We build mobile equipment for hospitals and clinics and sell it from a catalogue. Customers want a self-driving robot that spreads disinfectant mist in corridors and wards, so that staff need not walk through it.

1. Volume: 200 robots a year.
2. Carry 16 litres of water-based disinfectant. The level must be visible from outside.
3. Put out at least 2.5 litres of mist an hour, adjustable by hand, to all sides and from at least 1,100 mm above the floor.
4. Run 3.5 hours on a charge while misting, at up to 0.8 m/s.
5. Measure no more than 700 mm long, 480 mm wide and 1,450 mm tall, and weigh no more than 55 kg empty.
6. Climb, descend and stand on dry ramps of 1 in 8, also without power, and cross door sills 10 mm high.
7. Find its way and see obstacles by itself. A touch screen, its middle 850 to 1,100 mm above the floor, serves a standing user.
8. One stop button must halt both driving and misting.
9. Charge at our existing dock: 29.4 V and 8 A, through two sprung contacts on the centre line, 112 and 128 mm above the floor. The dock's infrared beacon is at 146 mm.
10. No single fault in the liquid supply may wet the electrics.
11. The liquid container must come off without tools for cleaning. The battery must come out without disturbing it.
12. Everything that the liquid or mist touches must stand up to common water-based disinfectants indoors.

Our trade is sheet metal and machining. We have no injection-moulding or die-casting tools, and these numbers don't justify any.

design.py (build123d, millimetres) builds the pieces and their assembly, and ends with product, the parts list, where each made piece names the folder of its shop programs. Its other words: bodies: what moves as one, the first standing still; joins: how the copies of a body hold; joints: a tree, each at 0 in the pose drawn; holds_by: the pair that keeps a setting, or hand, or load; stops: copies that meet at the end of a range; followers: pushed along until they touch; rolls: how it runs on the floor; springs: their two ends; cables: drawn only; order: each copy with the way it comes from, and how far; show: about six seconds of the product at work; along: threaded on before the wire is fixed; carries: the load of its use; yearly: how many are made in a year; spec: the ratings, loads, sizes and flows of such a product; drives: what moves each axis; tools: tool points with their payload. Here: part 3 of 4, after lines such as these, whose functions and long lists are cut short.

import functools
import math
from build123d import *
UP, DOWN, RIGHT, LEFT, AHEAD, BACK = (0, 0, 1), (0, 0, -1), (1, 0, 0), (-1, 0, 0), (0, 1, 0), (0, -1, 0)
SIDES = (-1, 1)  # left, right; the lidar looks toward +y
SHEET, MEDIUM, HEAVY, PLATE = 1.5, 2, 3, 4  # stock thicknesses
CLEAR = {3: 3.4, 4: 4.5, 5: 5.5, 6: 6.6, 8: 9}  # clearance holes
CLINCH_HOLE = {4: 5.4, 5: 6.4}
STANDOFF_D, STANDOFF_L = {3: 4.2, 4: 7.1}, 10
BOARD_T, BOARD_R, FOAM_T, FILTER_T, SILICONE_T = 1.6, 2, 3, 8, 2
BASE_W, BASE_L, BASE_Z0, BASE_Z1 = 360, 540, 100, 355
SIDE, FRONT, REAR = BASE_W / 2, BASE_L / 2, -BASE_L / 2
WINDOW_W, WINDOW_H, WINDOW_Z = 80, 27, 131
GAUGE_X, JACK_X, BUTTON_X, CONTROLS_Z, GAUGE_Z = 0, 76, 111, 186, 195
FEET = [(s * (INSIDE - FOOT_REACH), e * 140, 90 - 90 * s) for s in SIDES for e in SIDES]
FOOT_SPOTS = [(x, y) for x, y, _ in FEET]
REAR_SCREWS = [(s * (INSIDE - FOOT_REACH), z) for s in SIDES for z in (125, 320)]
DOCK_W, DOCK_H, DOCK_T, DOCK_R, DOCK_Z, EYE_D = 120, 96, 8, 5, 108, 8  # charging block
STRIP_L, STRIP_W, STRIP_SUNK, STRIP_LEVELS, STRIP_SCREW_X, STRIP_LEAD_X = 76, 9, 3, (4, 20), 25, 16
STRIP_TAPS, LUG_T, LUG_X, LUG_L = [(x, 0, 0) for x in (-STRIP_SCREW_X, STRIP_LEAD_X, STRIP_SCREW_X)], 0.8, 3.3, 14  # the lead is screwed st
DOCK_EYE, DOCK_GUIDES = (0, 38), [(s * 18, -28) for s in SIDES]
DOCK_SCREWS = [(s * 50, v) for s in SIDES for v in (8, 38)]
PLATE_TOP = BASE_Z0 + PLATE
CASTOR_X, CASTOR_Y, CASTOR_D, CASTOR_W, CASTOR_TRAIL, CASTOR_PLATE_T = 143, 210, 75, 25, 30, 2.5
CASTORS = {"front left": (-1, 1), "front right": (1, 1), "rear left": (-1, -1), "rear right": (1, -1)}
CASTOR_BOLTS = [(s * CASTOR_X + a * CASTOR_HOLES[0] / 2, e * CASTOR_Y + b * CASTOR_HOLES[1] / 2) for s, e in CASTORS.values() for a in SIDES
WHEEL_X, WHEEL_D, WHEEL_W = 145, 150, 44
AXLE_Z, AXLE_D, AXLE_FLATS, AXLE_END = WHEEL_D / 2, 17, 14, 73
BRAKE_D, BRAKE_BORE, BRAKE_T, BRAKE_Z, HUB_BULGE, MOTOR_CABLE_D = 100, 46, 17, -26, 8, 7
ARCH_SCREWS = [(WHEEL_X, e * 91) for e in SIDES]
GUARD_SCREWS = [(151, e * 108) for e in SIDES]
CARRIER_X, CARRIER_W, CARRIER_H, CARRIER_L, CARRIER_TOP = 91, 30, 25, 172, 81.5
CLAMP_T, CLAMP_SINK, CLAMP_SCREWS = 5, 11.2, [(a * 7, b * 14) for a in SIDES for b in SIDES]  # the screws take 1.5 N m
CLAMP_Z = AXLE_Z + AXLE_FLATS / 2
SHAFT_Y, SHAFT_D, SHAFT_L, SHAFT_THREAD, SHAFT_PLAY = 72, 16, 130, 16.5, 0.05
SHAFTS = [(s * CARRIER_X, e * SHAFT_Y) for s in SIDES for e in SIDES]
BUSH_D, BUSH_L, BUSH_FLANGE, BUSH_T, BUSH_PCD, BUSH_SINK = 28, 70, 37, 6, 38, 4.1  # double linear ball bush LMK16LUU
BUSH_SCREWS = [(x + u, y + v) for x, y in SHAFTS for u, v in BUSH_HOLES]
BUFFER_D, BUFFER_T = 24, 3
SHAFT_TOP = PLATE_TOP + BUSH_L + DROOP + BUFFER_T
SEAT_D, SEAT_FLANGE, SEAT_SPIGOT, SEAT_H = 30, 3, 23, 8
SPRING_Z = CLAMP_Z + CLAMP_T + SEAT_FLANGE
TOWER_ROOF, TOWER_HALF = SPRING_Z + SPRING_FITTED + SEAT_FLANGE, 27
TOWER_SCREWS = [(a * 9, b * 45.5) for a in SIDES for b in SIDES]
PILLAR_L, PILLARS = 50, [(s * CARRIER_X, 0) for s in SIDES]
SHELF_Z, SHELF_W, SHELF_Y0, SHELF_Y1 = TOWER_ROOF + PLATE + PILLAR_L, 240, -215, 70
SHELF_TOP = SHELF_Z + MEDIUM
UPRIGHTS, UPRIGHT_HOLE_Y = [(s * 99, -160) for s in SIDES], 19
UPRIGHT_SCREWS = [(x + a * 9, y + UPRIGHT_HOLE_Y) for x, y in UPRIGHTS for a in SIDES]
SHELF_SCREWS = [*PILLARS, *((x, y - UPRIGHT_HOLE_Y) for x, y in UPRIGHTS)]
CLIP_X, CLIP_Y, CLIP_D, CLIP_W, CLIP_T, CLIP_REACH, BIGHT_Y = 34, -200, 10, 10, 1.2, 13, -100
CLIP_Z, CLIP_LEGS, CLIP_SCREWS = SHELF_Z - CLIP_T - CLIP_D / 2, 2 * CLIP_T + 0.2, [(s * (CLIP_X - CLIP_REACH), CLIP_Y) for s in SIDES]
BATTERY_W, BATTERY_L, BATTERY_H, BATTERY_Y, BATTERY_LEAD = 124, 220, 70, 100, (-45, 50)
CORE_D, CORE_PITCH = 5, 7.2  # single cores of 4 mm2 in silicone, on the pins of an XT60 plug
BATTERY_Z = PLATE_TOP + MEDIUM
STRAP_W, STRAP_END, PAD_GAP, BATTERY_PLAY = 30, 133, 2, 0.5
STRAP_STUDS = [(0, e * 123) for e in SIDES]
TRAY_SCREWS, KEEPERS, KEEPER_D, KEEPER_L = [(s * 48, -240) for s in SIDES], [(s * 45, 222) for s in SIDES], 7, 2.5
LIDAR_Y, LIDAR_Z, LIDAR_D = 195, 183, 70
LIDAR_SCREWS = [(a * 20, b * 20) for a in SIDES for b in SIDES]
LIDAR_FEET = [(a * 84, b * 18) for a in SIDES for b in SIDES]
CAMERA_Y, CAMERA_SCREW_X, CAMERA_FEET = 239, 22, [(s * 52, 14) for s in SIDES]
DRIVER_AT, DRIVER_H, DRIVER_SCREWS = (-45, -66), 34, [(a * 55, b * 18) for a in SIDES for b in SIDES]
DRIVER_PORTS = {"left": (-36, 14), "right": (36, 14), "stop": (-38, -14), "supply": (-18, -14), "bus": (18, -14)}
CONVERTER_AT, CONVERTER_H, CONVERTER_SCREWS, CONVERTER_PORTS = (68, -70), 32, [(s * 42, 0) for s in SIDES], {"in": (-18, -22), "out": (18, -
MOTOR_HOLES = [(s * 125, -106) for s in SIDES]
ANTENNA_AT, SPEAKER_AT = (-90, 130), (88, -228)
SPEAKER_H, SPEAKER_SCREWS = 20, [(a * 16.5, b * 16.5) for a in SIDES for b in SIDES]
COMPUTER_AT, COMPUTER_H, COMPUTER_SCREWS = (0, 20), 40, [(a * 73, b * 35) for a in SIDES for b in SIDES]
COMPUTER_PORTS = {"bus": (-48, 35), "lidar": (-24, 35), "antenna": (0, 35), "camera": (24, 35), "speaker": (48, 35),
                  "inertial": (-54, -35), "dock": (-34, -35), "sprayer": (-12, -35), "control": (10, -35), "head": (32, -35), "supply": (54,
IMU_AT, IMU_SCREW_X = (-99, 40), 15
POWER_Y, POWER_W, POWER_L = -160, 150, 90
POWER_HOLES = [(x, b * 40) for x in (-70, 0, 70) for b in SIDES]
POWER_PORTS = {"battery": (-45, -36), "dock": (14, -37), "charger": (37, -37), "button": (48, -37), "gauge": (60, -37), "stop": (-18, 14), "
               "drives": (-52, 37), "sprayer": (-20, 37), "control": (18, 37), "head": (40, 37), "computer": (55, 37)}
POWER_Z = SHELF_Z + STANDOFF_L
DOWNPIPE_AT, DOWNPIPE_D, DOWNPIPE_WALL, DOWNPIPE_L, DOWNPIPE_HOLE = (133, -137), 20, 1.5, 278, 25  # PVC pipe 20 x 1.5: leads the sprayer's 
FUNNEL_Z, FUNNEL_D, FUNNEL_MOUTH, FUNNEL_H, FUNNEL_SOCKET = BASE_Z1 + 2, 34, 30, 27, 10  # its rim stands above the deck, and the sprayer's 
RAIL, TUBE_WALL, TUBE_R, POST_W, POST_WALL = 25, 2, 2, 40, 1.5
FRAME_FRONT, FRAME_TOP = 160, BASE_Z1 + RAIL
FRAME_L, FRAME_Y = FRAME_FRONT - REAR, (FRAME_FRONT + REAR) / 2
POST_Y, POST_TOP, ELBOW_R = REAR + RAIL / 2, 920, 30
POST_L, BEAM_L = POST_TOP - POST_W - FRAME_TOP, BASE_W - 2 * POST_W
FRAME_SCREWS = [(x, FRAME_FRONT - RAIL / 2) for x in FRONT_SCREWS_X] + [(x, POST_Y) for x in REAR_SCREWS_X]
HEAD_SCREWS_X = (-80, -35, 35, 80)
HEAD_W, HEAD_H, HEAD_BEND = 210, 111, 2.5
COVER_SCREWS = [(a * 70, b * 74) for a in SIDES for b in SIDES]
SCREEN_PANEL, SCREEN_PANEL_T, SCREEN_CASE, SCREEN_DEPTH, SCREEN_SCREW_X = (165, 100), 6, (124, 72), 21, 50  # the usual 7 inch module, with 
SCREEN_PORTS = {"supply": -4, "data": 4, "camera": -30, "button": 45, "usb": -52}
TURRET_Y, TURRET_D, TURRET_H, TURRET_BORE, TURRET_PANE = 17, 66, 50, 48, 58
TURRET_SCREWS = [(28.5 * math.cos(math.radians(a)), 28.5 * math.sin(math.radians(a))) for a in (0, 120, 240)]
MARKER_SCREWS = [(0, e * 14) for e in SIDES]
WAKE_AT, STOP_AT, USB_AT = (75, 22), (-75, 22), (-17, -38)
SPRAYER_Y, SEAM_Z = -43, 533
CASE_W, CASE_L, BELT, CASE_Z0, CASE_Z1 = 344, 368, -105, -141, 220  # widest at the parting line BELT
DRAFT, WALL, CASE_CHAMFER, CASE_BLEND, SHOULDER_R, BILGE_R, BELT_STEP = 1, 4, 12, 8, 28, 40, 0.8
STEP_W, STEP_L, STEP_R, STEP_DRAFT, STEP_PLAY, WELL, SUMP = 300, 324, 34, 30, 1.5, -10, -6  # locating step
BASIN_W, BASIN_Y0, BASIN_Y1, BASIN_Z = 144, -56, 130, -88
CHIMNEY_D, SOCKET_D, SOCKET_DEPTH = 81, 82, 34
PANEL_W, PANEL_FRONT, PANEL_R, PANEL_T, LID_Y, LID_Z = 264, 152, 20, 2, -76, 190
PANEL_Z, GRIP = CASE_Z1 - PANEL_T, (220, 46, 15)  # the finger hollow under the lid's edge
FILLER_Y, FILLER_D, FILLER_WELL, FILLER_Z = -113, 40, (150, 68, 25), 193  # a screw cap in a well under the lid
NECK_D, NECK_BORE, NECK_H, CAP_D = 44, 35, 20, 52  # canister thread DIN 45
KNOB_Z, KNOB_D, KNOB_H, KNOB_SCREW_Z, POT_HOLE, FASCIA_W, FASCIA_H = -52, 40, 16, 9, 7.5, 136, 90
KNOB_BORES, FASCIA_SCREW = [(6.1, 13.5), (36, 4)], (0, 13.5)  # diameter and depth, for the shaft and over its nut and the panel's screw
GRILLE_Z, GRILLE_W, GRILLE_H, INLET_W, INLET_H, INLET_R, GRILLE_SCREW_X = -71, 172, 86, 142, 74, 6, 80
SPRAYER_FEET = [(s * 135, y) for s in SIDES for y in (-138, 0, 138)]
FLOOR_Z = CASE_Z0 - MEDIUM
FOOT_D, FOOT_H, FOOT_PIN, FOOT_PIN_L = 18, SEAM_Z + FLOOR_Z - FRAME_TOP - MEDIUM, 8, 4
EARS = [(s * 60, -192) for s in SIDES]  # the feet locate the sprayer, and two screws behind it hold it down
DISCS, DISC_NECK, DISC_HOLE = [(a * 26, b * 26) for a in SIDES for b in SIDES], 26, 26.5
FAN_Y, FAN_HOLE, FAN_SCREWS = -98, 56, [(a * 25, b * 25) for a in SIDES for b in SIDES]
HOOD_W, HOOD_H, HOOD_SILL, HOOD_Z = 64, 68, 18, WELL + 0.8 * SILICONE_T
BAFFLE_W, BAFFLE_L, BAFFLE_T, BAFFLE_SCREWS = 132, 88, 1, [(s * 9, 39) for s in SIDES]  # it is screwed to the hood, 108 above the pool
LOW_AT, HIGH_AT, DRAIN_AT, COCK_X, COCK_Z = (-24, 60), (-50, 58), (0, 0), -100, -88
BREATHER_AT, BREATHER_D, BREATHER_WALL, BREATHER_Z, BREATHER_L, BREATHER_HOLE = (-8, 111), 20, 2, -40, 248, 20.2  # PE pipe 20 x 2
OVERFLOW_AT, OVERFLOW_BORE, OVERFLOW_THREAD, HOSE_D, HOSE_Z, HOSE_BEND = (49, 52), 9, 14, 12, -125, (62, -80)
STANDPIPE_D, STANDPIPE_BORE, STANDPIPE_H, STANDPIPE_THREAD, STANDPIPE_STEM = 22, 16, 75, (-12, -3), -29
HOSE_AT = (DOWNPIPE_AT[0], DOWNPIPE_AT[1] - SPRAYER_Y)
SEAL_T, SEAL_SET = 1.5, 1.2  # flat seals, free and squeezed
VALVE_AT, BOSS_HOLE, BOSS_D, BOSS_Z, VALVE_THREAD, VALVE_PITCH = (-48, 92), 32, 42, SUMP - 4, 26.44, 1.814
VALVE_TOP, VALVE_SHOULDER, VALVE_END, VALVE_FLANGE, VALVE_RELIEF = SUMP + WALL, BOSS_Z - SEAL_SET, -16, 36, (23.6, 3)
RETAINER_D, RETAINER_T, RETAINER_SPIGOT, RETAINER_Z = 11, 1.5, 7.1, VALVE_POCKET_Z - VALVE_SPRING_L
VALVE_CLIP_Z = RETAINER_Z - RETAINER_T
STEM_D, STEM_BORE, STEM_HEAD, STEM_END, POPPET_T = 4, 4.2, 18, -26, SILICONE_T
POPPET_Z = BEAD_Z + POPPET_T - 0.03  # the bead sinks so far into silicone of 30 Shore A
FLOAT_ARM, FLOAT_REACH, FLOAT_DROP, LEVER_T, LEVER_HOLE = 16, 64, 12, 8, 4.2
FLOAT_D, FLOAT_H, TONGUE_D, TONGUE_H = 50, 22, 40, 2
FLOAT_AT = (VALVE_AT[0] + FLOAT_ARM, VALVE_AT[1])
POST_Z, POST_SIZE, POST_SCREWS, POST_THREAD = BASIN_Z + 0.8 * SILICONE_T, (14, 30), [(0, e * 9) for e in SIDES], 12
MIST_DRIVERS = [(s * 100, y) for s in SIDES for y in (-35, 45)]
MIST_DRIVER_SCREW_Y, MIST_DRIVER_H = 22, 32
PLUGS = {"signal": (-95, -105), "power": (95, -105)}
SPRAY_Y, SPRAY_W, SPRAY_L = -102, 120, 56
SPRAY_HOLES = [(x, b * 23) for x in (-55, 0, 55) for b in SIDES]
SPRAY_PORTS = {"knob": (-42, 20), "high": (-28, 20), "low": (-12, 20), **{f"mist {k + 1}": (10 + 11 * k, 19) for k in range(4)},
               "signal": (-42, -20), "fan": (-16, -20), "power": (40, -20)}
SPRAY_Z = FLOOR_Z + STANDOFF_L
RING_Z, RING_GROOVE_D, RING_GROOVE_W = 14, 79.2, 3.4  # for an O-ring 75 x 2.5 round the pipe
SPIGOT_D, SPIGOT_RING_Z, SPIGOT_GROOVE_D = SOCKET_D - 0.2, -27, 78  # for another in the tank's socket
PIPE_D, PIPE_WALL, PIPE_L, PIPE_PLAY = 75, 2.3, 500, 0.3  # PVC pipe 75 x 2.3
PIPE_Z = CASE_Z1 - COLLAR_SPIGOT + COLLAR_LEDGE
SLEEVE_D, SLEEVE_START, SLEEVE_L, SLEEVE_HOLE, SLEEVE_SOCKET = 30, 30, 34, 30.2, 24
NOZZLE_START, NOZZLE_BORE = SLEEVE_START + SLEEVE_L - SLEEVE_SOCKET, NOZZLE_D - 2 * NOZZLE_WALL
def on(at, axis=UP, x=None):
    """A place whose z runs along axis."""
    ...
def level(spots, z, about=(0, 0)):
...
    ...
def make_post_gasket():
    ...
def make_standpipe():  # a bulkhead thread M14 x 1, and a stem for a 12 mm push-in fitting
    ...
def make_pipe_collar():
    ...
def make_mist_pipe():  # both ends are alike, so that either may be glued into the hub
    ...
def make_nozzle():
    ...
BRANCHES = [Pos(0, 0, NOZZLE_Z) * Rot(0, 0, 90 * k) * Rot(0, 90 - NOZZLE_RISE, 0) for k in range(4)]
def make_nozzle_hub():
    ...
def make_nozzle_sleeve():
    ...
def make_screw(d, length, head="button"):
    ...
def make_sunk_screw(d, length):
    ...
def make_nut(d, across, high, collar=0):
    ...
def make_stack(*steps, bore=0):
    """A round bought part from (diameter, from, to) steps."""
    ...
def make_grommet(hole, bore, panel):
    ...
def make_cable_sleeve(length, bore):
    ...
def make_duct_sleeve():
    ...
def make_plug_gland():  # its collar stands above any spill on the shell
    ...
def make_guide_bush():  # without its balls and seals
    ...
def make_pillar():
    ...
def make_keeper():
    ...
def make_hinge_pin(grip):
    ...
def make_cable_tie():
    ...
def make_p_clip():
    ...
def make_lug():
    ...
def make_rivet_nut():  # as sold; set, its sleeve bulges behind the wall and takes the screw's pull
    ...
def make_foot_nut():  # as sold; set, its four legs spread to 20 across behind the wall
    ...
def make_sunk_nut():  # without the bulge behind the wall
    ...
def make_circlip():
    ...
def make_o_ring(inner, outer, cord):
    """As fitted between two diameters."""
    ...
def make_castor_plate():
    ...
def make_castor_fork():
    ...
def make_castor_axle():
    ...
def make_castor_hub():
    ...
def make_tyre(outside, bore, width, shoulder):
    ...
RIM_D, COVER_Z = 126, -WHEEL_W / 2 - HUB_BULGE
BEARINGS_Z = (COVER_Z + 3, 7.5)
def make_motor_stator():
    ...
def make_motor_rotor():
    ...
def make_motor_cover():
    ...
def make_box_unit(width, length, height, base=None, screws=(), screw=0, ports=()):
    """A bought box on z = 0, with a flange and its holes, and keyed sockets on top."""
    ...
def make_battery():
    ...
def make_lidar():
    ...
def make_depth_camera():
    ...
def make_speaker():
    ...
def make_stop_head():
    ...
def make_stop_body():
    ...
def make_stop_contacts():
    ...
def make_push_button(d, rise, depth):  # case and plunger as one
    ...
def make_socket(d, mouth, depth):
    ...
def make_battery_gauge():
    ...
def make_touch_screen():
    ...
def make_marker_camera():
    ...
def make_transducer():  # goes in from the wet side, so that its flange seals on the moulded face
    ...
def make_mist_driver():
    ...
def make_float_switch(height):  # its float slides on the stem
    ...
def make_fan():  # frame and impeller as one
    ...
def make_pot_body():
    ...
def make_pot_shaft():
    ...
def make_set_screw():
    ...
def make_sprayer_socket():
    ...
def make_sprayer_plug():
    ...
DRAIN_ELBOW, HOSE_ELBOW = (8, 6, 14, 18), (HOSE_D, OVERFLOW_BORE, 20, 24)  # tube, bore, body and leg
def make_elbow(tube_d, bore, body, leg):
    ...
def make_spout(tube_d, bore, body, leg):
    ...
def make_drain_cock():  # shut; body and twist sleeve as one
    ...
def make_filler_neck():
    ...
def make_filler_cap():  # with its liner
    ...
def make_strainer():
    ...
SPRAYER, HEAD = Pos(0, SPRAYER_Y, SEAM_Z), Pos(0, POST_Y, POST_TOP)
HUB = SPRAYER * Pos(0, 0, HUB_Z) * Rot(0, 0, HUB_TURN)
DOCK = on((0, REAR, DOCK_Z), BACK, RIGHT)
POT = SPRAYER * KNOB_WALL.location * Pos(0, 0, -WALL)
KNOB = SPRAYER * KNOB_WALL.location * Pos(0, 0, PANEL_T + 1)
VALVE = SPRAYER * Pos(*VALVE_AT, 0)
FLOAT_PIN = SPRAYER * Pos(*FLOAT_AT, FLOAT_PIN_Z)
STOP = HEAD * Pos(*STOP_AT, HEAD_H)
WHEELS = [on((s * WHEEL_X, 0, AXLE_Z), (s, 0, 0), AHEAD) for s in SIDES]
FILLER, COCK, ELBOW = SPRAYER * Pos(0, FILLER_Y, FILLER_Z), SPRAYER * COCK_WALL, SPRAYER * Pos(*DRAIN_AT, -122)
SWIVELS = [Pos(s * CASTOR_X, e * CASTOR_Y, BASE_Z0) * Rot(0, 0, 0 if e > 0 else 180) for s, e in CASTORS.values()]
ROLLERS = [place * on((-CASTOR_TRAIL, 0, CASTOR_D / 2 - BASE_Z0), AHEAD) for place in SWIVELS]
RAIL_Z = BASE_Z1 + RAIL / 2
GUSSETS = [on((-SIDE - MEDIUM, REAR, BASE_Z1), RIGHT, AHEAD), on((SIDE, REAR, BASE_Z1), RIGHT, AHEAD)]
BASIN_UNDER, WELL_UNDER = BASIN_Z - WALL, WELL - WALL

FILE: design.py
SEALED_Z = BASIN_Z + SEAL_SET  # every seal of the basin lies on its wet, moulded face
HOSE_ENDS = [SPRAYER * Pos(x, y, HOSE_Z) * Rot(0, 0, math.degrees(math.atan2(HOSE_BEND[0] - x, y - HOSE_BEND[1]))) for x, y in (OVERFLOW_AT, HOSE_AT)]
DUCTS = [on((0, POST_Y, BASE_Z1 - SHEET), DOWN, LEFT), HEAD * Pos(0, 0, SHEET)]
LUGS = [DOCK * on((STRIP_LEAD_X, v, DOCK_T - STRIP_SUNK), DOWN, RIGHT) for v in STRIP_LEVELS]


def each(piece, spots, axis=UP, frame=Pos()):
    return [frame * on(spot, axis, RIGHT if axis[2] else None) * piece for spot in spots]


def point(place, at=(0, 0, 0)):
    return [round(v, 3) for v in (place * Pos(*at)).position]


def way(place, axis=UP):
    return [round(v, 4) for v in (place * Pos(*axis)).position - place.position]


if __name__ == "__main__":
    m3, m4, m5, tapping = make_screw(3, 6), make_screw(4, 8), make_screw(5, 8), make_screw(2.9, 9.5, "tapping")
    m3_long, m4_short, m4_long, m5_long = make_screw(3, 8), make_screw(4, 6), make_screw(4, 12), make_screw(5, 12)
    clinch4, clinch5 = make_stack((7.9, 0, 2), (CLINCH_HOLE[4], -0.9, 0), bore=4), make_stack((8.7, 0, 2), (CLINCH_HOLE[5], -0.9, 0), bore=5)
    standoff, spring_seat, nut12, nut16 = make_ring(STANDOFF_D[3], 3, STANDOFF_L), make_spring_seat(), make_nut(12, 15, 3), make_nut(16, 19, 3)
    side_rail, outer_post, elbow, gusset, rivet_nut = make_side_rail(), make_outer_post(), make_post_elbow(), make_gusset(), make_rivet_nut()
    foot, guard, carrier, upright, nozzle = make_shell_foot(), make_wheel_guard(), make_wheel_carrier(), make_upright(), make_nozzle()
    castor_plate, castor_fork, castor_axle, castor_hub, castor_tyre = make_castor_plate(), make_castor_fork(), make_castor_axle(), make_castor_hub(), make_tyre(CASTOR_D, 58, CASTOR_W, 6)
    bearing, buffer, m8 = make_ring(34.94, AXLE_D, 10), make_ring(BUFFER_D, SHAFT_D - 0.4, BUFFER_T), make_screw(8, 16)
    stator, rotor, motor_cover, tyre, encoder = make_motor_stator(), make_motor_rotor(), make_motor_cover(), make_tyre(WHEEL_D, RIM_D, WHEEL_W, 9), make_ring(68, 48, 5)
    brake, arch, p_clip = make_ring(BRAKE_D, BRAKE_BORE, BRAKE_T), make_wheel_arch(), make_p_clip()
    circlip, sunk_nut, duct_liner, m4_nut = make_circlip(), make_sunk_nut(), make_duct_sleeve(), make_nut(4, 7, 3.2, 1.8)
    mist_driver, small_seal, sleeve = make_mist_driver(), make_ring(16, 8.2, SEAL_T), make_nozzle_sleeve()

    assembly = Compound(children=[
        Pos() * make_chassis_plate(),  # Chassis plate-1
        *[Pos(s * CASTOR_X, e * CASTOR_Y, BASE_Z0) * castor_plate for s, e in CASTORS.values()],  # Castor plate
        *[place * castor_fork for place in SWIVELS],  # Castor fork
        *[place * castor_axle for place in ROLLERS],  # Castor axle
        *[place * castor_hub for place in ROLLERS],  # Castor wheel
        *[place * castor_tyre for place in ROLLERS],  # Castor tyre
        *each(make_screw(6, 16), level(CASTOR_BOLTS, PLATE_TOP)),  # Castor bolt
        *each(make_nut(6, 10, 5.2, 1.8), level(CASTOR_BOLTS, BASE_Z0 - CASTOR_PLATE_T), DOWN),  # Castor nut
        *each(carrier, level(PILLARS, CARRIER_TOP)),  # Wheel carrier
        *each(make_guide_shaft(), level(SHAFTS, SHAFT_TOP - SHAFT_L)),  # Guide shaft
        *each(m8, level(SHAFTS, CARRIER_TOP - CARRIER_H), DOWN),  # Shaft screw, thread lock
        *each(buffer, level(SHAFTS, CARRIER_TOP)),  # Rubber buffer
        *each(make_guide_bush(), level(SHAFTS, PLATE_TOP)),  # Guide bush
        *each(make_screw(4, 6, "cap"), level(BUSH_SCREWS, PLATE_TOP + BUSH_T - BUSH_SINK)),  # Bush screw, thread lock
        *each(buffer, level(SHAFTS, SHAFT_TOP - BUFFER_T)),  # Rubber buffer
        *each(make_ring(BUFFER_D, 8.4, 2), level(SHAFTS, SHAFT_TOP)),  # Stop washer
        *each(m8, level(SHAFTS, SHAFT_TOP + 2)),  # Shaft screw, thread lock
        *[place * stator for place in WHEELS],  # Hub motor stator
        *[place * Pos(0, 0, z) * bearing for place in WHEELS for z in BEARINGS_Z],  # Hub motor bearing
        *[place * Pos(0, 0, -4) * encoder for place in WHEELS],  # Hub motor encoder
        *[place * Pos(0, 0, BRAKE_Z) * brake for place in WHEELS],  # Hub motor brake
        *[place * rotor for place in WHEELS],  # Hub motor rotor
        *[place * motor_cover for place in WHEELS],  # Hub motor cover
        *[place * tyre for place in WHEELS],  # Drive tyre
        *each(make_axle_clamp(), level(PILLARS, CLAMP_Z)),  # Axle clamp
        *each(make_sunk_screw(5, 16), [p for at in PILLARS for p in level(CLAMP_SCREWS, CLAMP_Z + CLAMP_T, at)]),  # Clamp screw, thread lock
        *each(spring_seat, level(PILLARS, CLAMP_Z + CLAMP_T)),  # Spring seat
        *each(spring_seat, level(PILLARS, TOWER_ROOF), DOWN),  # Spring seat
        *each(m4_long, level(PILLARS, CLAMP_Z + CLAMP_T + SEAT_H)),  # Seat screw, thread lock
        *each(make_screw(4, 20), level(PILLARS, TOWER_ROOF - SEAT_H), DOWN),  # Pillar screw, thread lock
        *each(make_wheel_spring(), level(PILLARS, SPRING_Z)),  # Wheel spring
        *each(make_spring_tower(), level(PILLARS, PLATE_TOP)),  # Spring tower
        *each(make_pillar(), level(PILLARS, TOWER_ROOF + PLATE)),  # Shelf pillar
        *each(m4, [p for at in PILLARS for p in level(TOWER_SCREWS, PLATE_TOP + PLATE, at)]),  # Tower screw, thread lock
        *[Rot(0, 0, a) * guard for a in (180, 0)],  # Wheel guard
        *each(m4, [(s * x, y, BASE_Z0 - HEAVY) for s in SIDES for x, y in GUARD_SCREWS], DOWN),  # Guard screw, thread lock
        *[Rot(0, 0, a) * arch for a in (180, 0)],  # Wheel arch
        *each(m4_short, [(s * x, y, PLATE_TOP + SHEET) for s in SIDES for x, y in ARCH_SCREWS]),  # Arch screw, thread lock
        *each(make_cable_sleeve(6, MOTOR_CABLE_D), level(MOTOR_HOLES, PLATE_TOP)),  # Cable grommet
        *each(make_keeper(), level(KEEPERS, PLATE_TOP)),  # Tray keeper, thread lock
        Pos(0, 0, PLATE_TOP) * make_battery_tray(),  # Battery tray-1
        Pos(0, BATTERY_Y, BATTERY_Z) * make_battery(),  # Battery-1
        Pos(0, BATTERY_Y, BATTERY_Z + BATTERY_H + PAD_GAP - FOAM_T) * make_battery_pad(),  # Battery pad-1
        Pos(0, BATTERY_Y, BATTERY_Z) * make_battery_strap(),  # Battery strap-1
        *each(make_stack((4, 0, 10)), level(STRAP_STUDS, PLATE_TOP, (0, BATTERY_Y))),  # Strap stud
        *each(m4_nut, level(STRAP_STUDS, BATTERY_Z + SHEET, (0, BATTERY_Y))),  # Strap nut
        *each(m4_short, level(TRAY_SCREWS, BATTERY_Z)),  # Tray screw
        Pos(*ANTENNA_AT, BASE_Z0) * make_stack((46, -14, 0), (12, 0, 14)),  # Antenna-1
        Pos(*ANTENNA_AT, PLATE_TOP) * nut12,  # Antenna nut-1
        Pos(*DOWNPIPE_AT, PLATE_TOP) * make_grommet(DOWNPIPE_HOLE, DOWNPIPE_D - 0.5, PLATE),  # Lower pipe grommet-1
        Pos(*DOWNPIPE_AT, BASE_Z1) * make_grommet(DOWNPIPE_HOLE, DOWNPIPE_D - 0.5, SHEET),  # Upper pipe grommet-1
        Pos(*DOWNPIPE_AT, FUNNEL_Z + FUNNEL_SOCKET - DOWNPIPE_L) * make_downpipe(),  # Downpipe-1
        Pos(*DOWNPIPE_AT, FUNNEL_Z) * make_funnel(),  # Funnel-1
        Pos(*SPEAKER_AT, PLATE_TOP) * make_speaker(),  # Speaker-1
        *each(m3, level(SPEAKER_SCREWS, PLATE_TOP + 1.5, SPEAKER_AT)),  # Speaker screw
        Pos(0, CAMERA_Y, PLATE_TOP) * make_camera_bracket(),  # Camera bracket-1
        on((0, CAMERA_Y, WINDOW_Z), AHEAD, LEFT) * make_depth_camera(),  # Depth camera-1
        *each(m3_long, [(s * CAMERA_SCREW_X, CAMERA_Y - MEDIUM, WINDOW_Z) for s in SIDES], BACK),  # Camera screw
        *each(m4_short, level(CAMERA_FEET, PLATE_TOP + MEDIUM, (0, CAMERA_Y))),  # Camera bracket screw
        Pos(0, LIDAR_Y, PLATE_TOP) * make_lidar_bracket(),  # Lidar bracket-1
        Pos(0, LIDAR_Y, LIDAR_Z) * make_lidar(),  # Lidar-1
        *each(m3_long, level(LIDAR_SCREWS, LIDAR_Z - MEDIUM, (0, LIDAR_Y)), DOWN),  # Lidar screw
        *each(m4_short, level(LIDAR_FEET, PLATE_TOP + MEDIUM, (0, LIDAR_Y))),  # Lidar bracket screw
        *each(upright, level(UPRIGHTS, PLATE_TOP)),  # Upright
        *each(m4, level(UPRIGHT_SCREWS, PLATE_TOP + PLATE)),  # Upright screw, thread lock
        Pos(0, 0, SHELF_Z) * make_shelf(),  # Shelf-1
        *each(m4_short, level(SHELF_SCREWS, SHELF_TOP)),  # Shelf screw
        *each(clinch4, level(SHELF_NUTS, SHELF_Z), DOWN),  # Shelf nut
        *each(clinch4, level(CLIP_SCREWS, SHELF_TOP)),  # Shelf nut
        *[on((s * CLIP_X, CLIP_Y, SHELF_Z), DOWN, (-s, 0, 0)) * p_clip for s in SIDES],  # Cable clip
        *each(m4, level(CLIP_SCREWS, SHELF_Z - CLIP_LEGS), DOWN),  # Clip screw
        *each(standoff, level(POWER_HOLES, SHELF_Z, (0, POWER_Y))),  # Shelf standoff
        Pos(0, POWER_Y, POWER_Z) * make_power_board(),  # Power board-1
        *each(m3, level(POWER_HOLES, POWER_Z + BOARD_T, (0, POWER_Y))),  # Power board screw

        Pos(*COMPUTER_AT, SHELF_TOP) * make_box_unit(132, 96, COMPUTER_H, 160, COMPUTER_SCREWS, CLEAR[4], COMPUTER_PORTS.values()),  # Navigation computer-1
        Pos(*DRIVER_AT, SHELF_TOP) * make_box_unit(96, 56, DRIVER_H, 126, DRIVER_SCREWS, CLEAR[4], DRIVER_PORTS.values()),  # Motor driver-1
        Pos(*CONVERTER_AT, SHELF_TOP) * make_box_unit(72, 74, CONVERTER_H, 94, CONVERTER_SCREWS, CLEAR[4], CONVERTER_PORTS.values()),  # Sprayer converter-1
        *each(m4_short, level(SHELF_NUTS, SHELF_TOP + MEDIUM)),  # Unit screw
        Pos(*IMU_AT, SHELF_TOP) * make_box_unit(26, 42, 20, None, [(0, e * IMU_SCREW_X) for e in SIDES], 3, [(0, 0)]),  # Inertial module-1
        *each(m3_long, level(IMU_SCREWS, SHELF_Z), DOWN),  # Inertial module screw

        Pos() * make_shell_wrap(),  # Shell wrap-1
        Pos() * make_shell_top(),  # Shell top-1
        Pos() * make_slot_floor(),  # Slot floor-1
        Pos() * make_slot_wall(),  # Slot wall-1
        Pos() * make_slot_ceiling(),  # Slot ceiling-1
        *[Pos(x, y, PLATE_TOP) * Rot(0, 0, turn) * foot for x, y, turn in FEET],  # Shell foot
        *[on((x, REAR + SHEET, z), AHEAD, (x, 0, 0)) * foot for x, z in REAR_SCREWS],  # Shell foot
        Pos() * make_rear_panel(),  # Rear panel-1
        *each(m4_short, [(x, REAR, z) for x, z in REAR_SCREWS], BACK),  # Rear panel screw
        *each(m4, level(FOOT_SPOTS, BASE_Z0), DOWN),  # Shell screw
        *each(clinch5, level(FRAME_SCREWS, BASE_Z1 - SHEET), DOWN),  # Shell nut
        *each(make_plug_gland(), TOP_DUCTS),  # Plug grommet
        on((0, FRONT - SHEET, WINDOW_Z), BACK, RIGHT) * make_sensor_window(),  # Sensor window-1
        DOCK * make_charging_block(),  # Charging block-1
        *[DOCK * Pos(0, v, DOCK_T - STRIP_SUNK) * make_charging_contact() for v in STRIP_LEVELS],  # Charging contact
        *each(m3_long, [(s * STRIP_SCREW_X, v, 0) for v in STRIP_LEVELS for s in SIDES], DOWN, DOCK),  # Contact screw
        *[place * make_lug() for place in LUGS],  # Contact lug
        *[place * Pos(0, 0, LUG_T) * make_screw(3, 4) for place in LUGS],  # Lug screw
        *each(m3_long, level(DOCK_SCREWS, -SHEET), DOWN, DOCK),  # Charging block screw
        DOCK * Pos(*DOCK_EYE, 0) * make_stack((EYE_D, 0, DOCK_T), (11, -6, 0)),  # Docking receiver-1
        STOP * make_stop_body(),  # Emergency stop body-1
        STOP * make_stop_head(),  # Emergency stop head-1
        STOP * Pos(0, 0, -SHEET - 6) * make_ring(29, 22, 6),  # Emergency stop nut-1
        STOP * make_stop_contacts(),  # Emergency stop contacts-1
        on((GAUGE_X, REAR, GAUGE_Z), BACK, RIGHT) * make_battery_gauge(),  # Battery gauge-1
        on((JACK_X, REAR, CONTROLS_Z), BACK) * make_socket(12, 6, 20),  # Charger socket-1
        on((JACK_X, REAR + SHEET, CONTROLS_Z), AHEAD) * nut12,  # Charger socket nut-1
        on((BUTTON_X, REAR, CONTROLS_Z), BACK) * make_push_button(19, 2.6, 34),  # Power button-1
        on((BUTTON_X, REAR + SHEET, CONTROLS_Z), AHEAD) * make_nut(19, 22, 3),  # Power button nut-1

        *[on((s * (SIDE - RAIL / 2), FRAME_Y, RAIL_Z), (0, 0, s), AHEAD) * side_rail for s in SIDES],  # Side rail
        Pos(0, FRAME_FRONT - RAIL / 2, RAIL_Z) * Rot(0, 0, 180) * make_front_rail(),  # Front rail-1
        Pos(0, POST_Y, RAIL_Z) * make_rear_rail(),  # Rear rail-1
        Pos(0, SPRAYER_Y, FRAME_TOP) * make_deck_plate(),  # Deck plate-1
        *each(make_ring(STANDOFF_D[4], 4, STANDOFF_L), level(EARS, FRAME_TOP, (0, SPRAYER_Y))),  # Deck standoff
        *[on((s * (SIDE - POST_W / 2), POST_Y, FRAME_TOP + POST_L / 2), (0, -s, 0), UP) * outer_post for s in SIDES],  # Outer post
        on((0, POST_Y, FRAME_TOP + POST_L / 2), AHEAD, UP) * make_centre_post(),  # Centre post-1
        *[on((s * BEAM_L / 2, POST_Y + s * RAIL / 2, POST_TOP - POST_W), (0, -s, 0), (s, 0, 0)) * elbow for s in SIDES],  # Post elbow
        Pos(0, POST_Y, POST_TOP - POST_W / 2) * make_cross_member(),  # Cross member-1
        *[on((s * SIDE, REAR + u, BASE_Z1 + v), (s, 0, 0)) * sunk_nut for s in SIDES for u, v in GUSSET_HOLES],  # Frame nut
        *each(sunk_nut, [(x, 0, 0) for x in HEAD_SCREWS_X], UP, HEAD),  # Frame nut
        *[place * gusset for place in GUSSETS],  # Gusset
        *[on((s * (SIDE + MEDIUM), REAR + u, BASE_Z1 + v), (s, 0, 0)) * m5_long for s in SIDES for u, v in GUSSET_HOLES],  # Gusset screw
        *each(m5, level(FRAME_SCREWS, BASE_Z1 + TUBE_WALL)),  # Frame screw, thread lock

        HEAD * make_head_tray(),  # Head tray-1
        *each(m5_long, [(x, 0, SHEET) for x in HEAD_SCREWS_X], UP, HEAD),  # Head screw
        *[place * duct_liner for place in DUCTS],  # Duct grommet
        *[place * on((0, 0, 5.5), BACK, RIGHT) * make_cable_tie() for place in DUCTS],  # Cable tie
        HEAD * on((*USB_AT, 0), DOWN) * make_socket(16, 11, 16),  # Service socket-1
        HEAD * Pos(*USB_AT, SHEET) * nut16,  # Service socket nut-1
        HEAD * make_head_cover(),  # Head cover-1
        *each(clinch4, level(COVER_SCREWS, 2 * SHEET), UP, HEAD),  # Cover nut
        *each(m4_short, level(COVER_SCREWS, 0), DOWN, HEAD),  # Cover screw
        HEAD * SCREEN.location * make_screen_seal(),  # Screen seal-1
        HEAD * SCREEN.location * make_touch_screen(),  # Touch screen-1
        HEAD * SCREEN.location * make_screen_bracket(),  # Screen bracket-1
        *each(m3, [(s * SCREEN_SCREW_X, 0, -SCREEN_DEPTH - SHEET) for s in SIDES], DOWN, HEAD * SCREEN.location),  # Screen screw
        HEAD * Pos(0, TURRET_Y, HEAD_H) * make_marker_camera(),  # Marker camera-1
        *each(m3, level(MARKER_SCREWS, HEAD_H - SHEET, (0, TURRET_Y)), DOWN, HEAD),  # Marker camera screw
        HEAD * Pos(0, TURRET_Y, HEAD_H) * make_camera_turret(),  # Camera turret-1
        HEAD * Pos(0, TURRET_Y, HEAD_H + TURRET_H - PANEL_T) * make_turret_window(),  # Turret window-1
        *each(tapping, level(TURRET_SCREWS, HEAD_H - SHEET, (0, TURRET_Y)), DOWN, HEAD),  # Turret screw
        HEAD * Pos(*WAKE_AT, HEAD_H) * make_push_button(12, 7, 20),  # Screen button-1
        HEAD * on((*WAKE_AT, HEAD_H - SHEET), DOWN) * nut12,  # Screen button nut-1

        SPRAYER * make_sprayer_base(),  # Sprayer base-1
        *[SPRAYER * on(spot, -Vector(along)) * rivet_nut for spots, along in BASE_NUTS for spot in spots],  # Rivet nut
        *each(make_foot_nut(), level(SPRAYER_FEET, CASE_Z0), DOWN, SPRAYER),  # Foot nut
        *each(make_transducer(), level(DISCS, SEALED_Z), UP, SPRAYER),  # Transducer holder
        *each(make_stack((20, -2.5, -SEAL_SET)), level(DISCS, SEALED_Z), UP, SPRAYER),  # Transducer disc
        *each(make_ring(35, DISC_NECK + 0.2, SEAL_T), level(DISCS, BASIN_Z), UP, SPRAYER),  # Transducer seal
        *each(make_nut(DISC_NECK, 32, 5), level(DISCS, BASIN_UNDER), DOWN, SPRAYER),  # Transducer nut
        *each(small_seal, level([LOW_AT, HIGH_AT], BASIN_Z), UP, SPRAYER),  # Float switch seal
        SPRAYER * Pos(*LOW_AT, SEALED_Z) * make_float_switch(38),  # Low float switch-1
        SPRAYER * Pos(*HIGH_AT, SEALED_Z) * make_float_switch(66),  # High float switch-1
        *each(make_nut(8, 13, 4), level([LOW_AT, HIGH_AT], BASIN_UNDER), DOWN, SPRAYER),  # Float switch nut
        SPRAYER * Pos(*DRAIN_AT, BASIN_Z) * make_ring(18, 10.2, SEAL_T),  # Drain seal-1
        SPRAYER * Pos(*DRAIN_AT, SEALED_Z) * make_stack((18, 0, 1.5), (10, -13, 0), (8, -29, -13), bore=6),  # Drain fitting-1
        SPRAYER * on((*DRAIN_AT, BASIN_UNDER), DOWN) * make_nut(10, 14, 4),  # Drain fitting nut-1
        ELBOW * make_elbow(*DRAIN_ELBOW),  # Drain elbow-1
        COCK * make_drain_cock(),  # Drain cock-1
        COCK * on((0, 0, -WALL), DOWN) * nut16,  # Drain cock nut-1
        SPRAYER * Pos(*OVERFLOW_AT, BASIN_Z) * make_ring(STANDPIPE_D, OVERFLOW_THREAD + 0.2, SEAL_T),  # Overflow seal-1
        SPRAYER * Pos(*OVERFLOW_AT, SEALED_Z) * make_standpipe(),  # Standpipe-1
        SPRAYER * on((*OVERFLOW_AT, BASIN_UNDER), DOWN) * make_nut(OVERFLOW_THREAD, 19, 4),  # Overflow nut-1
        HOSE_ENDS[0] * make_elbow(*HOSE_ELBOW),  # Overflow elbow-1
        HOSE_ENDS[1] * make_spout(*HOSE_ELBOW),  # Overflow spout-1
        SPRAYER * on((*HOSE_AT, CASE_Z0), DOWN) * nut16,  # Spout nut-1
        SPRAYER * Pos(*FLOAT_AT, BASIN_Z) * make_post_gasket(),  # Post gasket-1
        SPRAYER * Pos(*FLOAT_AT, POST_Z) * make_float_post(),  # Float post-1
        *each(make_screw(4, 16), level(POST_SCREWS, BASIN_UNDER, FLOAT_AT), DOWN, SPRAYER),  # Float post screw
        FLOAT_PIN * make_float_lever(),  # Float lever-1
        FLOAT_PIN * Pos(FLOAT_REACH, 0, -LEVER_T / 2 - FLOAT_H) * make_float(),  # Float-1
        VALVE * Pos(0, 0, STEM_END - 2.5) * make_stack((12, 0, 2.5), (3, -16, 0)),  # Level screw-1
        FLOAT_PIN * on((-FLOAT_ARM, 0, -LEVER_T / 2), DOWN) * make_nut(3, 5.5, 2.4),  # Level nut-1
        FLOAT_PIN * on((0, -POST_SIZE[1] / 2, 0), AHEAD) * make_hinge_pin(POST_SIZE[1] + 0.3),  # Float pin-1
        FLOAT_PIN * on((0, POST_SIZE[1] / 2 + 0.35, 0), AHEAD, DOWN) * circlip,  # Float clip-1
        SPRAYER * Pos(0, FAN_Y, WELL_UNDER - 25) * make_fan(),  # Fan-1
        SPRAYER * Pos(0, FAN_Y, WELL) * make_hood_gasket(),  # Hood gasket-1
        SPRAYER * Pos(0, FAN_Y, HOOD_Z) * make_air_hood(),  # Air hood-1
        *each(make_screw(4, 40), level(FAN_SCREWS, HOOD_Z + HEAVY, (0, FAN_Y)), UP, SPRAYER),  # Fan screw
        *each(m4_nut, level(FAN_SCREWS, WELL_UNDER - 25, (0, FAN_Y)), DOWN, SPRAYER),  # Fan nut
        SPRAYER * Pos(0, 0, HOOD_Z + HOOD_H) * make_baffle(),  # Baffle-1
        *each(tapping, level(BAFFLE_SCREWS, HOOD_Z + HOOD_H + BAFFLE_T, (0, FAN_Y)), UP, SPRAYER),  # Baffle screw
        SPRAYER * Pos(0, 0, WELL) * make_tank_gasket(),  # Tank gasket-1
        SPRAYER * GRILLE_WALL.location * make_inlet_grille(),  # Inlet grille-1
        SPRAYER * GRILLE_WALL.location * make_air_filter(),  # Air filter-1
        *each(m4_long, [(s * GRILLE_SCREW_X, 0, 2) for s in SIDES], UP, SPRAYER * GRILLE_WALL.location),  # Grille screw
        SPRAYER * KNOB_WALL.location * make_knob_panel(),  # Knob panel-1
        SPRAYER * KNOB_WALL.location * Pos(*FASCIA_SCREW, PANEL_T) * m4_long,  # Knob panel screw-1
        POT * make_pot_body(),  # Potentiometer body-1
        POT * make_pot_shaft(),  # Potentiometer shaft-1
        POT * Pos(0, 0, WALL + PANEL_T) * make_nut(7, 10, 2.5),  # Potentiometer nut-1
        KNOB * make_mist_knob(),  # Mist knob-1
        KNOB * on((0, -17.5, KNOB_SCREW_Z), BACK) * make_set_screw(),  # Knob set screw-1
        SPRAYER * Pos(0, 0, FLOOR_Z) * make_sprayer_floor(),  # Sprayer floor-1
        *each(mist_driver, level(MIST_DRIVERS, CASE_Z0), UP, SPRAYER),  # Transducer driver
        *each(m3, level(MIST_DRIVER_SCREWS, FLOOR_Z), DOWN, SPRAYER),  # Transducer driver screw
        *each(standoff, level(SPRAY_HOLES, FLOOR_Z, (0, SPRAY_Y)), UP, SPRAYER),  # Floor standoff
        SPRAYER * Pos(0, SPRAY_Y, SPRAY_Z) * make_spray_board(),  # Spray board-1
        *each(m3, level(SPRAY_HOLES, SPRAY_Z + BOARD_T, (0, SPRAY_Y)), UP, SPRAYER),  # Spray board screw
        SPRAYER * Pos(*PLUGS["signal"], FLOOR_Z) * make_sprayer_socket(),  # Signal socket-1
        SPRAYER * Pos(*PLUGS["power"], FLOOR_Z) * make_sprayer_socket(),  # Sprayer socket-1
        *each(nut16, level(PLUGS.values(), CASE_Z0), UP, SPRAYER),  # Sprayer socket nut
        SPRAYER * Pos(*PLUGS["signal"], FLOOR_Z) * make_sprayer_plug(),  # Signal plug-1
        SPRAYER * Pos(*PLUGS["power"], FLOOR_Z) * make_sprayer_plug(),  # Sprayer plug-1
        *each(make_sprayer_foot(), level(SPRAYER_FEET, FLOOR_Z), DOWN, SPRAYER),  # Sprayer foot
        *each(make_screw(4, 25), level(SPRAYER_FEET, FLOOR_Z - FOOT_H - FOOT_PIN_L), DOWN, SPRAYER),  # Foot screw
        *each(m4, level(EARS, CASE_Z0), UP, SPRAYER),  # Sprayer screw

        SPRAYER * make_tank(),  # Tank-1
        SPRAYER * LEVEL_WALL.location * Pos(0, 0, -WALL / 2) * make_window_seal(),  # Window seal-1
        SPRAYER * LEVEL_WALL.location * Pos(0, 0, -WALL) * make_level_window(),  # Level window-1
        SPRAYER * Pos(*BREATHER_AT, BREATHER_Z) * make_breather(),  # Breather-1
        VALVE * make_stack((BOSS_D, BOSS_Z, SUMP), (BOSS_HOLE - 0.1, SUMP, VALVE_TOP), bore=VALVE_THREAD),  # Valve boss-1
        VALVE * Pos(0, 0, VALVE_SHOULDER) * make_ring(34, 24, SEAL_T),  # Boss seal-1
        VALVE * make_valve_body(),  # Valve body-1
        VALVE * make_valve_stem(),  # Valve stem-1
        VALVE * Pos(0, 0, POPPET_Z - POPPET_T) * make_valve_seal(),  # Valve seal-1
        VALVE * Pos(0, 0, RETAINER_Z) * make_valve_spring(),  # Valve spring-1
        VALVE * Pos(0, 0, RETAINER_Z) * make_spring_retainer(),  # Spring retainer-1
        VALVE * Pos(0, 0, VALVE_CLIP_Z - 0.62) * circlip,  # Valve clip-1
        SPRAYER * Pos(0, 0, PANEL_Z) * make_top_panel(),  # Top panel-1
        FILLER * make_filler_neck(),  # Filler neck-1
        FILLER * Pos(0, 0, NECK_H - 1) * make_strainer(),  # Fill strainer-1
        FILLER * Pos(0, 0, NECK_H) * make_filler_cap(),  # Filler cap-1
        SPRAYER * make_fill_lid(),  # Fill lid-1
        SPRAYER * on((0, FILLER_Y, PANEL_Z), DOWN) * make_lid_plug(),  # Lid plug-1
        SPRAYER * Pos(0, 0, CASE_Z1) * make_pipe_collar(),  # Pipe collar-1
        SPRAYER * Pos(0, 0, CASE_Z1 + RING_Z) * make_o_ring(PIPE_D, RING_GROOVE_D, 2.5),  # Pipe O-ring-1
        SPRAYER * Pos(0, 0, CASE_Z1 + SPIGOT_RING_Z) * make_o_ring(SPIGOT_GROOVE_D, SOCKET_D, 2.5),  # Collar O-ring-1
        SPRAYER * Pos(0, 0, PIPE_Z) * make_mist_pipe(),  # Mist pipe-1
        HUB * make_nozzle_hub(),  # Nozzle hub-1
        *[HUB * branch * Pos(0, 0, SLEEVE_START) * sleeve for branch in BRANCHES],  # Nozzle sleeve
        *[HUB * branch * Pos(0, 0, NOZZLE_START) * nozzle for branch in BRANCHES],  # Nozzle
    ])


# ---- The product

def n(piece, *numbers):
    return [f"{piece}-{k}" for k in numbers or (1,)]


def all_of(piece, count):
    return n(piece, *range(1, count + 1))


def made(name, material, finish, **more):
    return {name: {"folder": name.lower().replace(" ", "_"), "material": material, "finish": finish, **more}}


def bought(name, what, finish=None, material=None, grams=None, *threads, **more):
    facts = {"bought": what, "finish": finish, "material": material, "grams": grams, "threads": list(threads), **more}
    return {name: {key: value for key, value in facts.items() if value}}


def standard(what, *names, **more):
    return {name: {"bought": what, **more} for name in names}


def male(d, pitch, z0, z1):
    return {"male": True, "d": d, "pitch": pitch, "from": [0, 0, z0], "to": [0, 0, z1]}


def female(d, pitch, z0, z1, at=(0, 0)):
    return {"male": False, "d": d, "pitch": pitch, "from": [*at, z0], "to": [*at, z1]}


def panel_nut(name, d, pitch, high=3, material="nickel brass", finish="nickel"):
    return bought(name, f"panel nut M{d} x {pitch}", finish, material, round(d * high / 14, 1), female(d, pitch, 0, high))


def flat_seal(name, size):
    return bought(name, f"flat sealing ring {size} x {SEAL_T}, EPDM", "black rubber", "rubber EPDM", 0.6)


def put(copies, side=UP, travel=30, **more):
    return {"put": [copies] if isinstance(copies, str) else copies, "from": list(side), "travel": travel, **more}


def steer(copies, *moves):
    return {"put": copies, "path": [list(move) for move in moves]}


def group(name, *steps):
    return {"group": name, "steps": [{"put": steps[0]}, *steps[1:]]}


def lead(d, *corners, finish="black rubber", frame=Pos(), body="frame"):
    """A cable along straight runs, with bends of 3.5 diameters' radius between them; body carries its first end and bend."""
    points = [(frame * Pos(*c)).position for c in corners]
    ways = [(b - a).normalized() for a, b in zip(points, points[1:])]
    through = [(points[0], ways[0])]
    for corner, before, after in zip(points[1:-1], ways, ways[1:]):
        reach = 3.5 * d * math.tan(math.radians(before.get_angle(after)) / 2)
        through += [(corner - before * reach, before), (corner + after * reach, after)]
    through.append((points[-1], ways[-1]))
    return {"d": d, "finish": finish, "through": [[body if k < 3 else "frame", [round(v, 2) for v in p], [round(v, 4) for v in w]] for k, (p, w) in enumerate(through)]}


def over(d, z, *corners, by=(), **more):
    """A cable that runs level at z between its last two points, each of which it leaves upright; by: the corners of a bight on the way."""
    *before, start, end = corners
    return lead(d, *before, start, *level([start[:2], *by, end[:2]], z), end, **more)


def power(port):
    return (POWER_PORTS[port][0], POWER_Y + POWER_PORTS[port][1], POWER_Z + BOARD_T)


def on_shelf(at, height, port):
    return (at[0] + port[0], at[1] + port[1], SHELF_TOP + height)


def computer(port):
    return on_shelf(COMPUTER_AT, COMPUTER_H, COMPUTER_PORTS[port])


def driver(port):
    return on_shelf(DRIVER_AT, DRIVER_H, DRIVER_PORTS[port])


def converter(port):
    return on_shelf(CONVERTER_AT, CONVERTER_H, CONVERTER_PORTS[port])


def spray(port):
    return (SPRAY_PORTS[port][0], SPRAY_Y + SPRAY_PORTS[port][1], SPRAY_Z + BOARD_T)


def screen(port, out=0):
    return point(SCREEN.location, (SCREEN_PORTS[port], 30, -SCREEN_DEPTH - 2 - out))


def from_rear(d, start, side, lane, height, end, by=(), **more):
    """From a part in the rear panel: a bight of 250 under the shelf, so that the panel can be laid aside; then through a clip, up behind the shelf, and over to its socket.
    lane: its place in the clip, to the right and up; by: corners on the way to the bight."""
    u, v = lane
    x, z, turn = side * CLIP_X + 2.05 * u, CLIP_Z + 2.05 * v, BIGHT_Y + 5 * v - 2.5 * u * side - 7.5
    return over(d, height, start, *level([*by, ([start, *by][-1][0], turn)], start[2]), (x, turn, z), (x, SHELF_Y0 - 14 + 2.5 * v, z), end, **more)


def both_poles(z, *corners):
    """A black and a red core side by side."""
    return [over(CORE_D, z, *[(x + s * CORE_PITCH / 2, *rest) for x, *rest in corners], finish=colour) for s, colour in zip(SIDES, ("black rubber", "red rubber"))]


def to_head(d, start, height, port):
    """Up the centre post, and in a loop of 290 to the touch screen, so that the cover can be lifted and unplugged."""
    x = SCREEN_PORTS[port]
    riser, side, (_, y, z) = 0.65 * x, math.copysign(75, x), screen(port, 90)
    loop = [point(HEAD, at) for at in ((riser, 0, 32), (side, 0, 32), (side, y, z), screen(port, 90), screen(port))]
    return lead(d, start, (*start[:2], height), (riser, POST_Y, height), *loop)


def to_transducer(disc, mist_driver):
    """From the holder to its driver, with a bight of 250 that lets the sprayer's floor be laid aside."""
    (x, y), z, side = disc, SEALED_Z - 20, math.copysign(1, disc[0])
    end = (mist_driver[0] - 8, mist_driver[1] + 11)
    return lead(2.5, (x + 11 * side, y, z), *((u * side, y, v) for u, v in ((80, z), (80, -26), (150, -26), (150, -70))), (*end, -70), (*end, CASE_Z0 + 28), frame=SPRAYER)


def plug_end(name):
    return point(SPRAYER, (*PLUGS[name], FLOOR_Z - 42))


def mist_socket(k):
    return (MIST_DRIVERS[k][0] + 8, MIST_DRIVERS[k][1] - 22, CASE_Z0 + MIST_DRIVER_H)


def castors(swivel, run):
    """The castors, swung round to trail, after so many millimetres."""
    return {name: value for corner, (_, e) in CASTORS.items() for name, value in ((f"{corner} swivel", swivel * e), (f"{corner} castor", round(math.degrees(2 * run / CASTOR_D))))}


def guides(piece, k, upper=False):
    """The two copies on the shafts of carrier k."""
    return n(piece, 2 * k - 1 + 4 * upper, 2 * k + 4 * upper)


def drive_steps(k, s):
    outward = (s, 0, 0)
    return [
        group(f"drive {k}", n("Wheel carrier", k), put(guides("Guide shaft", k)), put(guides("Shaft screw, thread lock", k), DOWN), put(guides("Rubber buffer", k), UP, SHAFT_L),
              put([*n("Hub motor stator", k), *guides("Hub motor bearing", k), *n("Hub motor encoder", k), *n("Hub motor brake", k), *n("Hub motor rotor", k), *n("Hub motor cover", k),
                   *n("Drive tyre", k)], outward, 40),
              put(n("Axle clamp", k)), put(all_of("Clamp screw, thread lock", 4 * k)[-4:]), put(n("Spring seat", k)), put(n("Seat screw, thread lock", k))),
        put(f"@drive {k}", DOWN, SHAFT_L), put(guides("Guide bush", k), UP, 100), put(all_of("Bush screw, thread lock", 8 * k)[-8:]),
        put(guides("Rubber buffer", k, upper=True)), put(guides("Stop washer", k)), put(guides("Shaft screw, thread lock", k, upper=True)), put(n("Wheel spring", k)),
        group(f"tower {k}", n("Spring tower", k), put(n("Spring seat", k + 2), DOWN, 60), put(n("Pillar screw, thread lock", k), DOWN, 60), put(n("Shelf pillar", k))),
        put(f"@tower {k}", UP, 70), put(all_of("Tower screw, thread lock", 4 * k)[-4:]), put(n("Wheel guard", k), outward, 45), put(n("Guard screw, thread lock", 2 * k - 1, 2 * k), DOWN, 10),
        put(n("Wheel arch", k), UP, 100), put(n("Arch screw, thread lock", 2 * k - 1, 2 * k))]


WHITE, BLACK, STEEL, DC01, TUBE = "#e9e9e7 paint", "black paint", "mild steel S235", "steel DC01", "mild steel S235"
IVORY, DARK = "#e9e9e7 plastic", "black plastic"
STAINLESS = {"finish": "stainless steel", "material": "stainless steel 316"}
CASTOR = "swivel castor, top plate 77 x 67 for M6, 75 x 25 polyurethane, 75 kg"
MOTOR = "brushless hub motor wheel 150 x 44, 24 V 150 W, 5 N m, 12 N m peak, with Hall sensors, 4096-count encoder and a spring-applied brake of 5 N m, 24 V 8 W"
ESTOP = "low-profile emergency stop for a 22 mm hole, head 30 and 25 high, twist release, 2 NC, 10 A"
POTENTIOMETER = "rotary potentiometer 16 mm, 10k linear, D shaft 20, long bush M7"
TRANSDUCER = "ultrasonic mist transducer 20 mm, 1.7 MHz, 35 W, 0.75 L/h, in a finned holder M26"
WHEEL_SPEED = 612  # degrees a second: 0.8 m/s

product = {
    "name": "Atomising disinfection robot",
    "yearly": 200,
    "pieces": {
        **made("Chassis plate", STEEL, BLACK), **made("Shell wrap", DC01, WHITE), **made("Shell top", DC01, WHITE), **made("Rear panel", DC01, WHITE), **made("Slot floor", DC01, WHITE),
        **made("Slot wall", DC01, WHITE), **made("Slot ceiling", DC01, WHITE), **made("Shell foot", STEEL, WHITE), **made("Sensor window", "acrylic", DARK),
        **made("Charging block", "acetal (POM)", "white plastic"), **made("Charging contact", "brass C260", "nickel"),
        **made("Wheel guard", STEEL, BLACK), **made("Wheel arch", "aluminium 5052-H32", "aluminium"), **made("Wheel carrier", "aluminium 6061-T6", "black anodised aluminium"), **made("Guide shaft", "hardened shaft steel", "chrome"),

        **made("Axle clamp", "structural steel S355", "zinc steel"), **made("Spring tower", STEEL, "zinc steel"), **made("Spring seat", "acetal (POM)", DARK), **made("Wheel spring", "spring steel", "blackened steel"),
        **made("Upright", STEEL, "zinc steel"), **made("Shelf", "aluminium 5052-H32", "aluminium"), **made("Battery tray", "aluminium 5052-H32", "aluminium"), **made("Battery strap", DC01, "zinc steel"),
        **made("Battery pad", "foam", "black"), **made("Lidar bracket", "aluminium 5052-H32", "aluminium"), **made("Camera bracket", "aluminium 5052-H32", "aluminium"),
        **made("Downpipe", "PVC", "grey plastic"), **made("Funnel", "PVC", "grey plastic"), **made("Power board", "FR4", "green"), **made("Spray board", "FR4", "green"),
        **made("Side rail", TUBE, WHITE), **made("Front rail", TUBE, WHITE), **made("Rear rail", TUBE, WHITE), **made("Deck plate", STEEL, WHITE), **made("Outer post", TUBE, WHITE),
        **made("Centre post", TUBE, WHITE), **made("Cross member", TUBE, WHITE), **made("Post elbow", STEEL, WHITE), **made("Gusset", STEEL, WHITE),
        **made("Head tray", "aluminium 5052-H32", WHITE), **made("Head cover", "aluminium 5052-H32", WHITE), **made("Screen bracket", DC01, "zinc steel"), **made("Screen seal", "foam", "black"),
        **made("Camera turret", "ABS", IVORY), **made("Turret window", "acrylic", "#101a30 plastic"),
        **made("Sprayer base", "HDPE", IVORY), **made("Tank", "HDPE", IVORY), **made("Level window", "PVC", "clear"), **made("Window seal", "rubber EPDM", "black rubber"),
        **made("Breather", "HDPE", "white plastic"), **made("Standpipe", "PVC", "grey plastic"),
        **made("Sprayer floor", "aluminium 5052-H32", "aluminium"), **made("Sprayer foot", "acetal (POM)", IVORY), **made("Tank gasket", "foam", "black"),
        **made("Baffle", "stainless steel 316", "stainless steel"), **made("Air hood", "PA12", IVORY), **made("Hood gasket", "silicone", "white rubber"), **made("Inlet grille", "PA12", IVORY), **made("Air filter", "foam", "dark grey"),
        **made("Knob panel", "acrylic", DARK), **made("Mist knob", "acetal (POM)", "white plastic"), **made("Top panel", "acrylic", "#0c1018 plastic"),
        **made("Fill lid", "acrylic", "#0c1018 plastic"), **made("Lid plug", "acrylic", DARK),
        **made("Valve body", "PVC", "grey plastic"), **made("Valve stem", "stainless steel 316", "stainless steel"), **made("Spring retainer", "PVC", "grey plastic"),
        **made("Valve seal", "silicone", "white rubber"), **made("Valve spring", "stainless steel 316", "stainless steel"), **made("Float", "PP", "white plastic"), **made("Float lever", "PP", "white plastic"),
        **made("Float post", "PVC", "grey plastic"), **made("Post gasket", "silicone", "white rubber"),
        **made("Pipe collar", "PVC", IVORY), **made("Mist pipe", "PVC", IVORY), **made("Nozzle hub", "PVC", IVORY), **made("Nozzle sleeve", "PVC", IVORY), **made("Nozzle", "PVC", IVORY),

        **bought("Castor plate", CASTOR, "zinc steel", "zinc steel", 150), **bought("Castor fork", CASTOR, BLACK, "steel", 165), **bought("Castor axle", CASTOR, "zinc steel", "zinc steel", 28),
        **bought("Castor wheel", CASTOR, "grey plastic", "PA6", 40), **bought("Castor tyre", CASTOR, "black rubber", "rubber", 47),
        **bought("Hub motor stator", MOTOR, "steel", "steel", 1100), **bought("Hub motor rotor", MOTOR, "black paint", "aluminium", 680), **bought("Hub motor cover", MOTOR, "black paint", "aluminium", 135),
        **bought("Hub motor brake", MOTOR, "zinc steel", "steel", 620),
        **bought("Hub motor bearing", MOTOR, "steel", "steel", 39), **bought("Hub motor encoder", MOTOR, "green plastic", "FR4", 15), **bought("Drive tyre", MOTOR, "grey rubber", "rubber", 250),
        **bought("Guide bush", "double linear ball bush LMK16LUU, 16 x 28 x 70, square flange, sealed, 1230 N", "steel", "steel", 220),
        **bought("Rubber buffer", "rubber washer 16 x 24 x 3, NBR 70 Shore A", "black rubber", "rubber NBR", 1),
        **bought("Stop washer", "large washer ISO7093 M8, 24 x 2", "zinc steel", "zinc steel", 6.2),
        **bought("Shelf pillar", "hexagon spacer M4 x 50, female at both ends", "zinc steel", "zinc steel", 19, female(4, 0.7, 0, 10), female(4, 0.7, PILLAR_L - 10, PILLAR_L)),
        **bought("Tray keeper, thread lock", "slotted pan head shoulder screw DIN 923 M5 x 2.5", "zinc steel", "zinc steel", 3.5, male(5, 0.8, -7, 0)),
        **bought("Battery", "lithium-ion battery pack 25.9 V 35 Ah, with protection board, thermistor, a 30 A fuse and leads of 4 mm2", "blue plastic", "ABS", 4200),
        **bought("Motor driver", "dual brushless servo driver 24 V, 2 x 10 A, 20 A peak, CAN, with a 12 V logic input, two brake outputs and a stop input that shorts the windings", "black anodised aluminium", "aluminium", 260),
        **bought("Sprayer converter", "potted buck-boost converter, 18 to 36 V in, 24 V 10 A out, with soft start", "aluminium", "aluminium", 300),
        **bought("Navigation computer", "fanless navigation computer 12 V 15 W, with Wi-Fi, CAN, USB and I/O", "grey anodised aluminium", "aluminium", 520),
        **bought("Inertial module", "inertial sensor module, 6 axes, USB 5 V", "red anodised aluminium", "aluminium", 30, *[female(3, 0.5, 0, 8, (0, e * IMU_SCREW_X)) for e in SIDES]),
        **bought("Lidar", "lidar scanner 360 degrees, 12 m, USB 5 V 2.5 W", DARK, "ABS", 190, *[female(3, 0.5, 0, 8, at) for at in LIDAR_SCREWS]),
        **bought("Depth camera", "depth camera 90 x 25 x 25, USB 5 V 2 W", "dark grey anodised aluminium", "aluminium", 75, *[female(3, 0.5, 0, 8, (s * CAMERA_SCREW_X, 0)) for s in SIDES]),
        **bought("Marker camera", "infrared marker camera, wide angle, USB 5 V 1 W", DARK, "ABS", 40, *[female(3, 0.5, 0, 8, at) for at in MARKER_SCREWS]),
        **bought("Touch screen", "touch screen computer 7 inch, open frame, panel 165 x 100, 12 V 6 W", "#0a0f1e plastic", "glass", 380, *[female(3, 0.5, -SCREEN_DEPTH, 7 - SCREEN_DEPTH, (s * SCREEN_SCREW_X, 0)) for s in SIDES]),
        **bought("Antenna", "Wi-Fi puck antenna, stud M12", DARK, "ABS", 40, male(12, 1, 0, 14)), **panel_nut("Antenna nut", 12, 1),
        **bought("Drain cock", "bulkhead drain cock M16, twist to open, push-in for 8 mm tube, with a hose barb", "white plastic", "PP", 9, male(16, 1, -14, 0)), **panel_nut("Drain cock nut", 16, 1, 3, "PP", "white plastic"),
        **bought("Speaker", "loudspeaker 40 mm with a square frame, 8 ohm 3 W", "zinc steel", "steel", 40),
        **bought("Docking receiver", "infrared docking receiver M8, 5 V", DARK, "PC", 2, male(EYE_D, 1.25, 0, DOCK_T)),
        **bought("Emergency stop body", ESTOP, "chrome", "PA6", 14, male(22, 1.5, -13, -0.5)), **bought("Emergency stop head", ESTOP, "red plastic", "PA6", 9),
        **bought("Emergency stop nut", ESTOP, "grey plastic", "PA6", 4, female(22, 1.5, 0, 6)), **bought("Emergency stop contacts", ESTOP, "grey plastic", "PA6", 28),
        **bought("Battery gauge", "battery gauge 62 x 38, snap-in, 8 to 48 V", DARK, "ABS", 25),
        **bought("Charger socket", "DC barrel socket, panel 5.5 x 2.5, M12, 30 V 5 A", DARK, "PA6", 6, male(12, 1, -12, 0)), **panel_nut("Charger socket nut", 12, 1),
        **bought("Power button", "panel push button 19 mm, latching, 36 V 5 A", "dark grey anodised aluminium", "aluminium", 20, male(19, 1, -14, 0)), **panel_nut("Power button nut", 19, 1),
